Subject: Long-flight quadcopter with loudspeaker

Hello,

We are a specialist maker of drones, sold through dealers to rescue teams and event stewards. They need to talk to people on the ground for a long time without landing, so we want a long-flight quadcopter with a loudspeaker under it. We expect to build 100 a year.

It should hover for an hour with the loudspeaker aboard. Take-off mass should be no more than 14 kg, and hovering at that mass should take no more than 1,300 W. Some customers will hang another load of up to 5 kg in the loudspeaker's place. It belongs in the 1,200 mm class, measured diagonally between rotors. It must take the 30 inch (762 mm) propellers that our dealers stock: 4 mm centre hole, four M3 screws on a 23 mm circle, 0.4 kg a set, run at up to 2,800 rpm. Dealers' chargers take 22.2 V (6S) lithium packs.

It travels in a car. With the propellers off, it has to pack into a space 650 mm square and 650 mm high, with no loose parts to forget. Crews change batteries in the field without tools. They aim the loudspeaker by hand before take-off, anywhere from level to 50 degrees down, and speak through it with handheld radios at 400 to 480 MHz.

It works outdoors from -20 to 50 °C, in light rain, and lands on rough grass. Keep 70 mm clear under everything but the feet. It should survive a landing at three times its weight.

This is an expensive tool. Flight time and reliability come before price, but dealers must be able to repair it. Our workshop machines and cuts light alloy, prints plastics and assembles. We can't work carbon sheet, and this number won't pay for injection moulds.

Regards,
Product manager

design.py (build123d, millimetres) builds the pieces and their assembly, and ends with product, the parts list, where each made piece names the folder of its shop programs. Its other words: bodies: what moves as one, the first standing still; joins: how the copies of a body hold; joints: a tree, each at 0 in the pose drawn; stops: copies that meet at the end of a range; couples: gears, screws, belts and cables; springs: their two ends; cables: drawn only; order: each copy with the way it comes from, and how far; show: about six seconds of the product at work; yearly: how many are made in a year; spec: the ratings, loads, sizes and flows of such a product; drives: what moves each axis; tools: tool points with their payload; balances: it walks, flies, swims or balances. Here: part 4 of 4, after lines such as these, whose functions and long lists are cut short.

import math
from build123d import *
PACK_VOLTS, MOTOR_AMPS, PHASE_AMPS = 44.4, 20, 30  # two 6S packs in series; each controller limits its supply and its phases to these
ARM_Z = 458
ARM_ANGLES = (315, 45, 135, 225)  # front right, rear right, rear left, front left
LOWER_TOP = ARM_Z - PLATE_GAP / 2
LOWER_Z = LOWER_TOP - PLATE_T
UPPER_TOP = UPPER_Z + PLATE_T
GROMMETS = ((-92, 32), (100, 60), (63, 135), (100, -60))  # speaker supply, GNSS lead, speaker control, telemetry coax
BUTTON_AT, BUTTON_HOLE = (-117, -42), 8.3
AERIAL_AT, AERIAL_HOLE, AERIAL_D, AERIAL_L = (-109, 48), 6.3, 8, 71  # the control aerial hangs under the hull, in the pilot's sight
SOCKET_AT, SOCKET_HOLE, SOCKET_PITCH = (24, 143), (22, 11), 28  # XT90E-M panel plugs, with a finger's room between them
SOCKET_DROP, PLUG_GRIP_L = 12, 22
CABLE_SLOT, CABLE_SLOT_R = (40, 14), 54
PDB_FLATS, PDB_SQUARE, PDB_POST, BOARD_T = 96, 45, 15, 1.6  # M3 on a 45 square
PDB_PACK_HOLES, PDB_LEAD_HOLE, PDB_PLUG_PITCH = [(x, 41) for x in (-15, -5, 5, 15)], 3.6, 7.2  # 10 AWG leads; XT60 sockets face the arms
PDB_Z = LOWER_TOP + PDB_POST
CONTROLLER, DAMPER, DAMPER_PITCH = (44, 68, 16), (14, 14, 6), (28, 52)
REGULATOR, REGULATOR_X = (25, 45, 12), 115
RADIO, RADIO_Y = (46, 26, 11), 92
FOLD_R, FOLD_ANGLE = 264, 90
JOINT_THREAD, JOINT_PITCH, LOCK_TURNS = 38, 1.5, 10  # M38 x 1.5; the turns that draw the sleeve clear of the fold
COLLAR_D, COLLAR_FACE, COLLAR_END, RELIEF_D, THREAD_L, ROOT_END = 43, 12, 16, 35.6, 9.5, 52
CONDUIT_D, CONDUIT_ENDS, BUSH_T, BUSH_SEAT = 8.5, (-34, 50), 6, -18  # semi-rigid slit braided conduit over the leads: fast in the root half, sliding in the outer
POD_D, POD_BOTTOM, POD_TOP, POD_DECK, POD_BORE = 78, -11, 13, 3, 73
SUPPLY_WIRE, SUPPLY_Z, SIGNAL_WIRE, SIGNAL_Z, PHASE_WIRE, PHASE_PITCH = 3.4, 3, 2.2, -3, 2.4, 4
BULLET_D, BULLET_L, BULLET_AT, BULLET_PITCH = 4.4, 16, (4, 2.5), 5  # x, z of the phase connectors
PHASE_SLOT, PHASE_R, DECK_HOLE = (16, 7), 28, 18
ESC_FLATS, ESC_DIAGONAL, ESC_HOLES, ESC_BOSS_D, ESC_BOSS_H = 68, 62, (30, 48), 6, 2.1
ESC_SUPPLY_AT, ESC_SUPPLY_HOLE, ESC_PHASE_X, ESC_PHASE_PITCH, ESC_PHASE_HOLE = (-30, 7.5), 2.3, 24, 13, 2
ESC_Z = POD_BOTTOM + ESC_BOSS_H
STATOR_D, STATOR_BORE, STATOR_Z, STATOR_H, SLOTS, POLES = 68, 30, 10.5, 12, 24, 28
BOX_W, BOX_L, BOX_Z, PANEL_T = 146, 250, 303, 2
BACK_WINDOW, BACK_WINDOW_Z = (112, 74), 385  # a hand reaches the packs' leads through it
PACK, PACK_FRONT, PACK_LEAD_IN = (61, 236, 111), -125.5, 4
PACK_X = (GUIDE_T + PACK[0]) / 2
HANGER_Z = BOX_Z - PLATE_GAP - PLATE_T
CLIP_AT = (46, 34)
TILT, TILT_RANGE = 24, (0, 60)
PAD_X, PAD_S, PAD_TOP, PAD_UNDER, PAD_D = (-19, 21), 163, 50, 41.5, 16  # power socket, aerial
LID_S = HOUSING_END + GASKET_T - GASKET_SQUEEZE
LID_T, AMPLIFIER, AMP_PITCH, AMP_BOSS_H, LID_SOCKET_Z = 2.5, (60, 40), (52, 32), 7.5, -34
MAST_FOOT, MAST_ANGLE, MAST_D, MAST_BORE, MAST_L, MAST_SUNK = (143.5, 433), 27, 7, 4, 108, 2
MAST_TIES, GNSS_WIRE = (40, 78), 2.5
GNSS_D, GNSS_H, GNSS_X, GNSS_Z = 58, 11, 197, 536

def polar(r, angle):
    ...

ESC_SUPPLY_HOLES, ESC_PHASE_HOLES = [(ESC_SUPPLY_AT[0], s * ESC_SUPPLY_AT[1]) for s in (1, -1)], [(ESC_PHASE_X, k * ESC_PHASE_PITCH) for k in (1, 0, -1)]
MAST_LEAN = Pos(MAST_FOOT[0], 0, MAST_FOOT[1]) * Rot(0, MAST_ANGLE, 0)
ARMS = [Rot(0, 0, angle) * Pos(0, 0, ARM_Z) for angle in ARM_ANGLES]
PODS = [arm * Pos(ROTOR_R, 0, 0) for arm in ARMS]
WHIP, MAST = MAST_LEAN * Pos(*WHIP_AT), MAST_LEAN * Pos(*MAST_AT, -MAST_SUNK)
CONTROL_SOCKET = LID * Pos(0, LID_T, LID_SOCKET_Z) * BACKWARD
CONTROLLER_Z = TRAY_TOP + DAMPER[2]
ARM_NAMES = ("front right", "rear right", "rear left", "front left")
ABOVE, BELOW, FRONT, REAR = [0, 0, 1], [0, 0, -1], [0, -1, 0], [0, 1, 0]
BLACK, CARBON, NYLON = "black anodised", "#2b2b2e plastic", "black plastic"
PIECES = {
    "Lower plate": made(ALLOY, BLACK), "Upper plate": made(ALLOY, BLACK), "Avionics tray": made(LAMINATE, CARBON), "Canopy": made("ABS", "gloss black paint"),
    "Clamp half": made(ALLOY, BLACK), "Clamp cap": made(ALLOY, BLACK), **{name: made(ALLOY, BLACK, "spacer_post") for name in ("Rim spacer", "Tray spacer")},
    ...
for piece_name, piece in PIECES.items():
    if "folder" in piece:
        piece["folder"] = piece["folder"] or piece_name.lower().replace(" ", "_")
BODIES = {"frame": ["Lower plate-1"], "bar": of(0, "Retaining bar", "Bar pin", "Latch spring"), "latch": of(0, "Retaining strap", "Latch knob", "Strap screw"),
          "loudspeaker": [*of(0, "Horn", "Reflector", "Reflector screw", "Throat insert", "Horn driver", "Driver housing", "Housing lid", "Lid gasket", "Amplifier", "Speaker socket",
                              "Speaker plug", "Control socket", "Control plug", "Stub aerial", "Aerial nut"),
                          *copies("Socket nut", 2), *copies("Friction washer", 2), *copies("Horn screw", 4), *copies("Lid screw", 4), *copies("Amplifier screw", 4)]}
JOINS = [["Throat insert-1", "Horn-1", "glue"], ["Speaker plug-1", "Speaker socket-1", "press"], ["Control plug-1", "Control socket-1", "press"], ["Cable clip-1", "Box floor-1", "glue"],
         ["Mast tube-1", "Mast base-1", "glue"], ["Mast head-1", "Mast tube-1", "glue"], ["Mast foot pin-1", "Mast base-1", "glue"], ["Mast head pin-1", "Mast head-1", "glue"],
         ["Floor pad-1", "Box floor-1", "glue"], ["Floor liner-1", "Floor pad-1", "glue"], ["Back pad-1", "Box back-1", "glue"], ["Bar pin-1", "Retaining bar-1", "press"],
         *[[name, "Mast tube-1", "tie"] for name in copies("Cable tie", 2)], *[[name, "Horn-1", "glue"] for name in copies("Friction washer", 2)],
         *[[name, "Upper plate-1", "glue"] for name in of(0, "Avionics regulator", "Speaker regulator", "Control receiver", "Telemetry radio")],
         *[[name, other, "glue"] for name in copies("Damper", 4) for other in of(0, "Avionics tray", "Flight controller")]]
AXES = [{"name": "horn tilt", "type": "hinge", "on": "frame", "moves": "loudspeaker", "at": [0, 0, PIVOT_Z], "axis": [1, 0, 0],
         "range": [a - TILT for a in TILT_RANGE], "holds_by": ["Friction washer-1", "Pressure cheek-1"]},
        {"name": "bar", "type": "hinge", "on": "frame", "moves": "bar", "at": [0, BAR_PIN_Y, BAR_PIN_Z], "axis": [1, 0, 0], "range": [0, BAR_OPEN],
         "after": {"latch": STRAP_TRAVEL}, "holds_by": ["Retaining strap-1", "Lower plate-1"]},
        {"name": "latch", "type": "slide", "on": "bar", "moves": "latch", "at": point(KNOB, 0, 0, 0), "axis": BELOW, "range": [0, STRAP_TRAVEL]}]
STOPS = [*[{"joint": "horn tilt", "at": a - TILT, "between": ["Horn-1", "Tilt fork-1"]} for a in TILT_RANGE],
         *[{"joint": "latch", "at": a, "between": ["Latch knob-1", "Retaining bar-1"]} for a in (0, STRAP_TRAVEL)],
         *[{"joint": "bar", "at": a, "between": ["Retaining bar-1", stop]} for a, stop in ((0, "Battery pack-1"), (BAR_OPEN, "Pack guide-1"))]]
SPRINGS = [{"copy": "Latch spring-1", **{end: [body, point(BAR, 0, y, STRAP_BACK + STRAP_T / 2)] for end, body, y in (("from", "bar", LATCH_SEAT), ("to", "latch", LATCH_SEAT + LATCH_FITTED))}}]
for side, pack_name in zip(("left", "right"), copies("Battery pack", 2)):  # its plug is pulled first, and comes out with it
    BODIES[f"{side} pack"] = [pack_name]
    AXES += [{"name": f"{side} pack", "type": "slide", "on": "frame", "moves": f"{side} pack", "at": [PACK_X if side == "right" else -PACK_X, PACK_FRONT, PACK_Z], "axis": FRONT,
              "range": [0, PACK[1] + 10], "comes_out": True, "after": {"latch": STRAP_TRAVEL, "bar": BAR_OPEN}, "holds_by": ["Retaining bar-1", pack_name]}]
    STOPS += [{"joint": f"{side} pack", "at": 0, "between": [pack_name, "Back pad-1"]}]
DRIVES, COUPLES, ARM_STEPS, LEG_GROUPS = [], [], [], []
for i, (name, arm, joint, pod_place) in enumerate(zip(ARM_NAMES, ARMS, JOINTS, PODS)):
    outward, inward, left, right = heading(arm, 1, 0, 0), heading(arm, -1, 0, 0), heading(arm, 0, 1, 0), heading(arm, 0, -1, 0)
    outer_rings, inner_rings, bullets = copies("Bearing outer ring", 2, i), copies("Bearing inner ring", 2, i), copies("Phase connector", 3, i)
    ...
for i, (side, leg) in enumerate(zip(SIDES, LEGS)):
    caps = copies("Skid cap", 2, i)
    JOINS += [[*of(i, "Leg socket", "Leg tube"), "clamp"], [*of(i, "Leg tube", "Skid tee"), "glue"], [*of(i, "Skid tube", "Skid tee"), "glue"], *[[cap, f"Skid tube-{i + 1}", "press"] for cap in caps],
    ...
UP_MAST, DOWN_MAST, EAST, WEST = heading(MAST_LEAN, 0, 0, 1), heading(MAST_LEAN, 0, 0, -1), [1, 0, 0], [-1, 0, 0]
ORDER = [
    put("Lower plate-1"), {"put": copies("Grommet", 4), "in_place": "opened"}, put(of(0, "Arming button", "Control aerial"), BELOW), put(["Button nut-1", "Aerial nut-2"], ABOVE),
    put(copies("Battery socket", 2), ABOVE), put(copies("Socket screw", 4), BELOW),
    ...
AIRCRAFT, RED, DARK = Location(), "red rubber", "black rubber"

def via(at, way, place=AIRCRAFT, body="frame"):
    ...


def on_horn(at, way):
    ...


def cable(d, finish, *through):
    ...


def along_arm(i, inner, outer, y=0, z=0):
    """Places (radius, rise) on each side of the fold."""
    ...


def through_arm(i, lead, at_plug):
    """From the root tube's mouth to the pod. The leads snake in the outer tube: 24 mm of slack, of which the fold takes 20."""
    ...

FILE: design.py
def phase_lead(i, k):
    """From the stator through its connector, and round a loop that lets the cover down, to the controller."""
    bend, deck, (x, z), y, side = 7.5, POD_TOP - POD_DECK, BULLET_AT, k * BULLET_PITCH, k or 1
    low, over = (z, (k * 16.5, ESC_TOP + bend)) if k else (z - 5, (9, ESC_TOP + bend - 2))  # the middle lead loops under its neighbour
    run = [((PHASE_R, k * PHASE_PITCH, POD_TOP + STATOR_Z - 2.5), BELOW), ((PHASE_R, k * PHASE_PITCH, deck), BELOW), ((x + BULLET_L, y, z), WEST), ((x, y, z), WEST),
           ((x - 1 - bend, y + side * bend, (z + low) / 2), (0, side, (low - z) / 20)), ((x - 1, y + 2 * side * bend, low), EAST),
           ((ESC_PHASE_X - bend, *over), (1, -0.6 * side, 0)), ((ESC_PHASE_X, k * ESC_PHASE_PITCH, ESC_TOP), BELOW)]
    return [via(at, way, PODS[i], f"{ARM_NAMES[i]} arm") for at, way in run]

def round_amplifier(x, side, apart=0):
    """From a fitting on top of the housing to the amplifier's left or right edge, long enough for the lid to come off."""
    return [on_horn((x + apart, PAD_S, PAD_TOP - 12.5), BELOW), on_horn((side * 27, PAD_S, 27.5 + side * apart), (side, 0, -0.4)), on_horn((side * 41 + apart, PAD_S, 12), BELOW),
            on_horn((side * 41 + apart, PAD_S, 0), BELOW), on_horn((side * AMPLIFIER[0] / 2, AMP_Y - 0.4, -9 - side * apart), (-side, 0, 0))]


PDB_TOP, ESC_TOP, PORT_Z, SLOT_Z = PDB_Z + BOARD_T, ESC_Z + BOARD_T, CONTROLLER_Z + 8, UPPER_TOP + 1
AMP_Y = LID_S - AMP_BOSS_H - BOARD_T
PORT_X, PORT_Y, MODULE_X, MODULE_Z = CONTROLLER[0] / 2, CONTROLLER[1] / 2, REGULATOR_X - REGULATOR[0] / 2, UPPER_TOP + 8
CABLES = []
for i, (name, arm, pod_place) in enumerate(zip(ARM_NAMES, ARMS, PODS)):
    body, (east, north) = f"{name} arm", (math.copysign(1, v) for v in polar(1, ARM_ANGLES[i]))
    for s, lead, finish, hole in zip((1, -1), ("plus", "minus"), (RED, DARK), ESC_SUPPLY_HOLES):
        y = s * PDB_PLUG_PITCH / 2
        CABLES += [cable(SUPPLY_WIRE, finish, via((PDB_FLATS / 2, y, PDB_TOP + 2 - ARM_Z), EAST, arm), *through_arm(i, lead, (y, SUPPLY_Z)), via((*hole, ESC_TOP), BELOW, pod_place, body))]
    CABLES += [cable(SIGNAL_WIRE, "white rubber", via((east * PORT_X, north * 12, PORT_Z), (east, 0, 0)), via((east * CABLE_SLOT_R, north * 12, SLOT_Z), BELOW),
                     *through_arm(i, "signal", (0, SIGNAL_Z)), via((-ESC_FLATS / 2 + 1, 0, ESC_TOP + 2), EAST, pod_place, body))]
    CABLES += [cable(PHASE_WIRE, DARK, *phase_lead(i, k)) for k in (-1, 0, 1)]
    # The conduit round the three leads: it spans the open fold, and pushes them back into the outer tube as the arm is straightened
    CABLES += [cable(CONDUIT_D, NYLON, *along_arm(i, [(FOLD_R + CONDUIT_ENDS[0], 0), (FOLD_R - COLLAR_FACE, 0)], [(FOLD_R + COLLAR_FACE, 0), (FOLD_R + CONDUIT_ENDS[1], 0)]))]

for k, (x, y) in enumerate(PDB_PACK_HOLES):  # each pack's pair hangs in a loop behind the box, long enough to draw the plug
    finish, apart, side, pin_y = RED if k % 2 else DARK, 5.5 if k % 2 else -5.5, 1 if k // 2 else -1, SOCKET_AT[1]
    pack_x, pin_x = side * PACK_X + apart, side * SOCKET_AT[0] + apart
    CABLES += [cable(5, finish, via((pack_x, PACK_FRONT + PACK[1], BACK_WINDOW_Z - 5), REAR), via((pack_x, pin_y, BACK_WINDOW_Z - 29), REAR),
                     via(((pack_x + pin_x) / 2, pin_y + 19, BACK_WINDOW_Z - 12), ABOVE), via((pin_x, pin_y, LOWER_TOP - SOCKET_DROP - PLUG_GRIP_L), ABOVE)),
               cable(5, finish, via((pin_x, pin_y, LOWER_TOP + 8), ABOVE), via((pin_x, pin_y - 20, LOWER_TOP + 28), FRONT), via((x, y + 17, PDB_TOP + 17), FRONT), via((x, y, PDB_TOP), BELOW))]

for s in (1, -1):  # regulators' supply
    CABLES += [cable(3, RED, via((s * (PDB_FLATS / 2 - 3), 0, PDB_TOP + 2), (s, 0, 0)), via((s * (CABLE_SLOT_R + 3), 0, SLOT_Z - 2), ABOVE), via((s * MODULE_X, 0, MODULE_Z + 1), (s, 0, 0)))]
for s, finish in ((1, RED), (-1, DARK)):  # the loudspeaker's supply, and the driver's leads
    (x, y), apart = GROMMETS[0], 1.2 * s
    CABLES += [cable(2.2, finish, via((-MODULE_X, -6 + apart, MODULE_Z), EAST), via((-CABLE_SLOT_R - 2, -6 + apart, SLOT_Z), BELOW), via((-72 + 0.8 * apart, 10 + 0.8 * apart, 463), (-1, 1, -0.2)),
                     via((x + apart, y, LOWER_TOP + 3), BELOW), via((x + apart, y, LOWER_Z - 4), BELOW), via((-115 + apart, 40, 352), BELOW), via((-102 + 1.5 * apart, 42, 303 + apart), (1, 0, -1.4)),
                     on_horn((PAD_X[0] - 10, PAD_S + apart, PAD_TOP + 7), EAST)),
               cable(1.6, finish, *round_amplifier(PAD_X[0], -1, apart)),
               cable(1.6, finish, on_horn((28, AMP_Y, 2 * s), FRONT), on_horn((41 + apart, 149 + 2 * s, -14), (-0.3, -0.2, -1)), on_horn((0, 146 + 2 * s, -41), WEST),
                     on_horn((-32, 141 + 2 * s, -30), (-0.7, -0.2, 0.7)), on_horn((-32.6, 137 + 2 * s, -11.9), (0.94, 0, 0.34)))]
CABLES += [
    cable(3, RED, via((MODULE_X, -18, MODULE_Z), WEST), via((PORT_X, -24, PORT_Z), WEST)),  # 5 V
    cable(2.5, DARK, via((0, 3 - PDB_FLATS / 2, PDB_TOP + 2), FRONT), via((0, -CABLE_SLOT_R - 2, SLOT_Z), ABOVE), via((0, -PORT_Y, PORT_Z), REAR)),  # current and voltage sense
    cable(2.5, DARK, via((14, -PORT_Y, PORT_Z), FRONT), via((14, RADIO[1] / 2 - RADIO_Y, MODULE_Z - 2), FRONT)),  # telemetry radio
    cable(2.5, DARK, via((-14, PORT_Y, PORT_Z), REAR), via((-14, RADIO_Y - RADIO[1] / 2, MODULE_Z - 2), REAR)),  # control receiver
    cable(2.5, DARK, via((-PORT_X, -17, PORT_Z), WEST), via((2 - CABLE_SLOT_R, -16, SLOT_Z), BELOW), via((-80, -22, 468), WEST), via((*BUTTON_AT, LOWER_Z + 16), BELOW)),  # arming button
    cable(GNSS_WIRE, DARK, via((PORT_X, 17, PORT_Z), EAST), via((CABLE_SLOT_R - 2, 16, SLOT_Z), BELOW), via((88, 20, 462), (1, 0.5, 0)), via((*GROMMETS[1], LOWER_TOP + 3), BELOW),
          via((*GROMMETS[1], LOWER_Z - 1), BELOW), via((118, 65, 426), EAST), via((0, 65, 12), ABOVE, MAST_LEAN),
          *[via((0, (MAST_D + GNSS_WIRE) / 2, z + 1), ABOVE, MAST) for z in MAST_TIES], via((180, 64, GNSS_Z - 14), ABOVE), via((180, 64, GNSS_Z), ABOVE)),  # GNSS head
    cable(1.8, DARK, via((-8, RADIO[1] / 2 - RADIO_Y, MODULE_Z), REAR), via((-8, -CABLE_SLOT_R, SLOT_Z), BELOW), via((4, -44, 473), (1, 0.6, 0)), via((54, -28, 472), EAST),
          via((88, -28, 458), (1, -0.5, -0.3)), via((*GROMMETS[3], LOWER_TOP + 3), BELOW), via((*GROMMETS[3], LOWER_Z - 6), BELOW), via((118, -57, 411), EAST),
          via((0, 0, -9), ABOVE, WHIP)),  # the telemetry aerial's coax
    cable(1.8, DARK, via((0, RADIO_Y - RADIO[1] / 2, MODULE_Z), FRONT), via((0, CABLE_SLOT_R, SLOT_Z), BELOW), via((-4, 44, 473), (-1, -1.5, 0)), via((-54, 28, 472), WEST),
          via((-88, 32, 466), (-1, 0.5, -0.3)), via((*AERIAL_AT, LOWER_Z + 9), BELOW)),  # the control aerial's coax
    cable(1.8, DARK, *round_amplifier(PAD_X[1], 1)),  # the stub aerial's coax
    cable(2.8, DARK, via((10, PORT_Y, PORT_Z), REAR), via((10, CABLE_SLOT_R, SLOT_Z), BELOW), via((11, 66, 463), REAR), via((33, 100, 458), (0.4, 1, 0)), via((*GROMMETS[2], LOWER_TOP + 3), BELOW),
          via((*GROMMETS[2], LOWER_Z - 5), BELOW), via((50, GROMMETS[2][1], BOX_Z + 10), BELOW), via((48, 120, BOX_Z - 6), FRONT), via((CLIP_AT[0], CLIP_AT[1] - 3, BOX_Z - 4), FRONT),
          via((49, 17, BOX_Z - 20), BELOW), on_horn((60, 125, -15), (0, 0.2, -1)), on_horn((48, 174, -42), (-0.5, 1, 0)),
          via((10, 0, 7), WEST, CONTROL_SOCKET, "loudspeaker")),  # the speaker's control lead
    cable(1.6, DARK, via((0, 0, -13), BELOW, CONTROL_SOCKET, "loudspeaker"), on_horn((6, 156.5, LID_SOCKET_Z), EAST), on_horn((14, AMP_Y - 0.4, -AMPLIFIER[1] / 2), ABOVE)),
]

ROTORS, FOLDS, LOCKS = ([f"{name} {axis}" for name in ARM_NAMES] for axis in ("rotor", "fold", "lock.turn"))
product = {
    "name": "Long-endurance quadcopter with loudspeaker",
    "yearly": 100,
    "pieces": PIECES, "bodies": BODIES, "joins": JOINS, "joints": AXES, "stops": STOPS, "springs": SPRINGS, "couples": COUPLES, "drives": DRIVES, "cables": CABLES, "order": ORDER,
    "tools": [{"on": "Hanger plate-1", "at": [0, 0, HANGER_Z], "payload_kg": 5}],
    "balances": True,
    "show": [{"move": {**dict.fromkeys(ROTORS, 1800), "horn tilt": TILT_RANGE[1] - TILT}, "seconds": 1.5, "steady": True},
             {"move": {**dict.fromkeys(ROTORS, 3600), "horn tilt": TILT_RANGE[0] - TILT}, "seconds": 1.5, "steady": True},
             {"move": {**dict.fromkeys(LOCKS, 360 * LOCK_TURNS), "horn tilt": 0}, "seconds": 0.7},
             {"move": dict.fromkeys(FOLDS, 90), "seconds": 1.2}, {"move": dict.fromkeys(FOLDS, 0), "seconds": 1.2},
             {"move": dict.fromkeys(LOCKS, 0), "seconds": 0.7}],
    "spec": {"grams": 11130, "size": [925, 925, 550], "volts": PACK_VOLTS, "watts": 1300, "run_hours": 1, "celsius": [-20, 50], "use": "outdoor", "rpm": 2800},
}
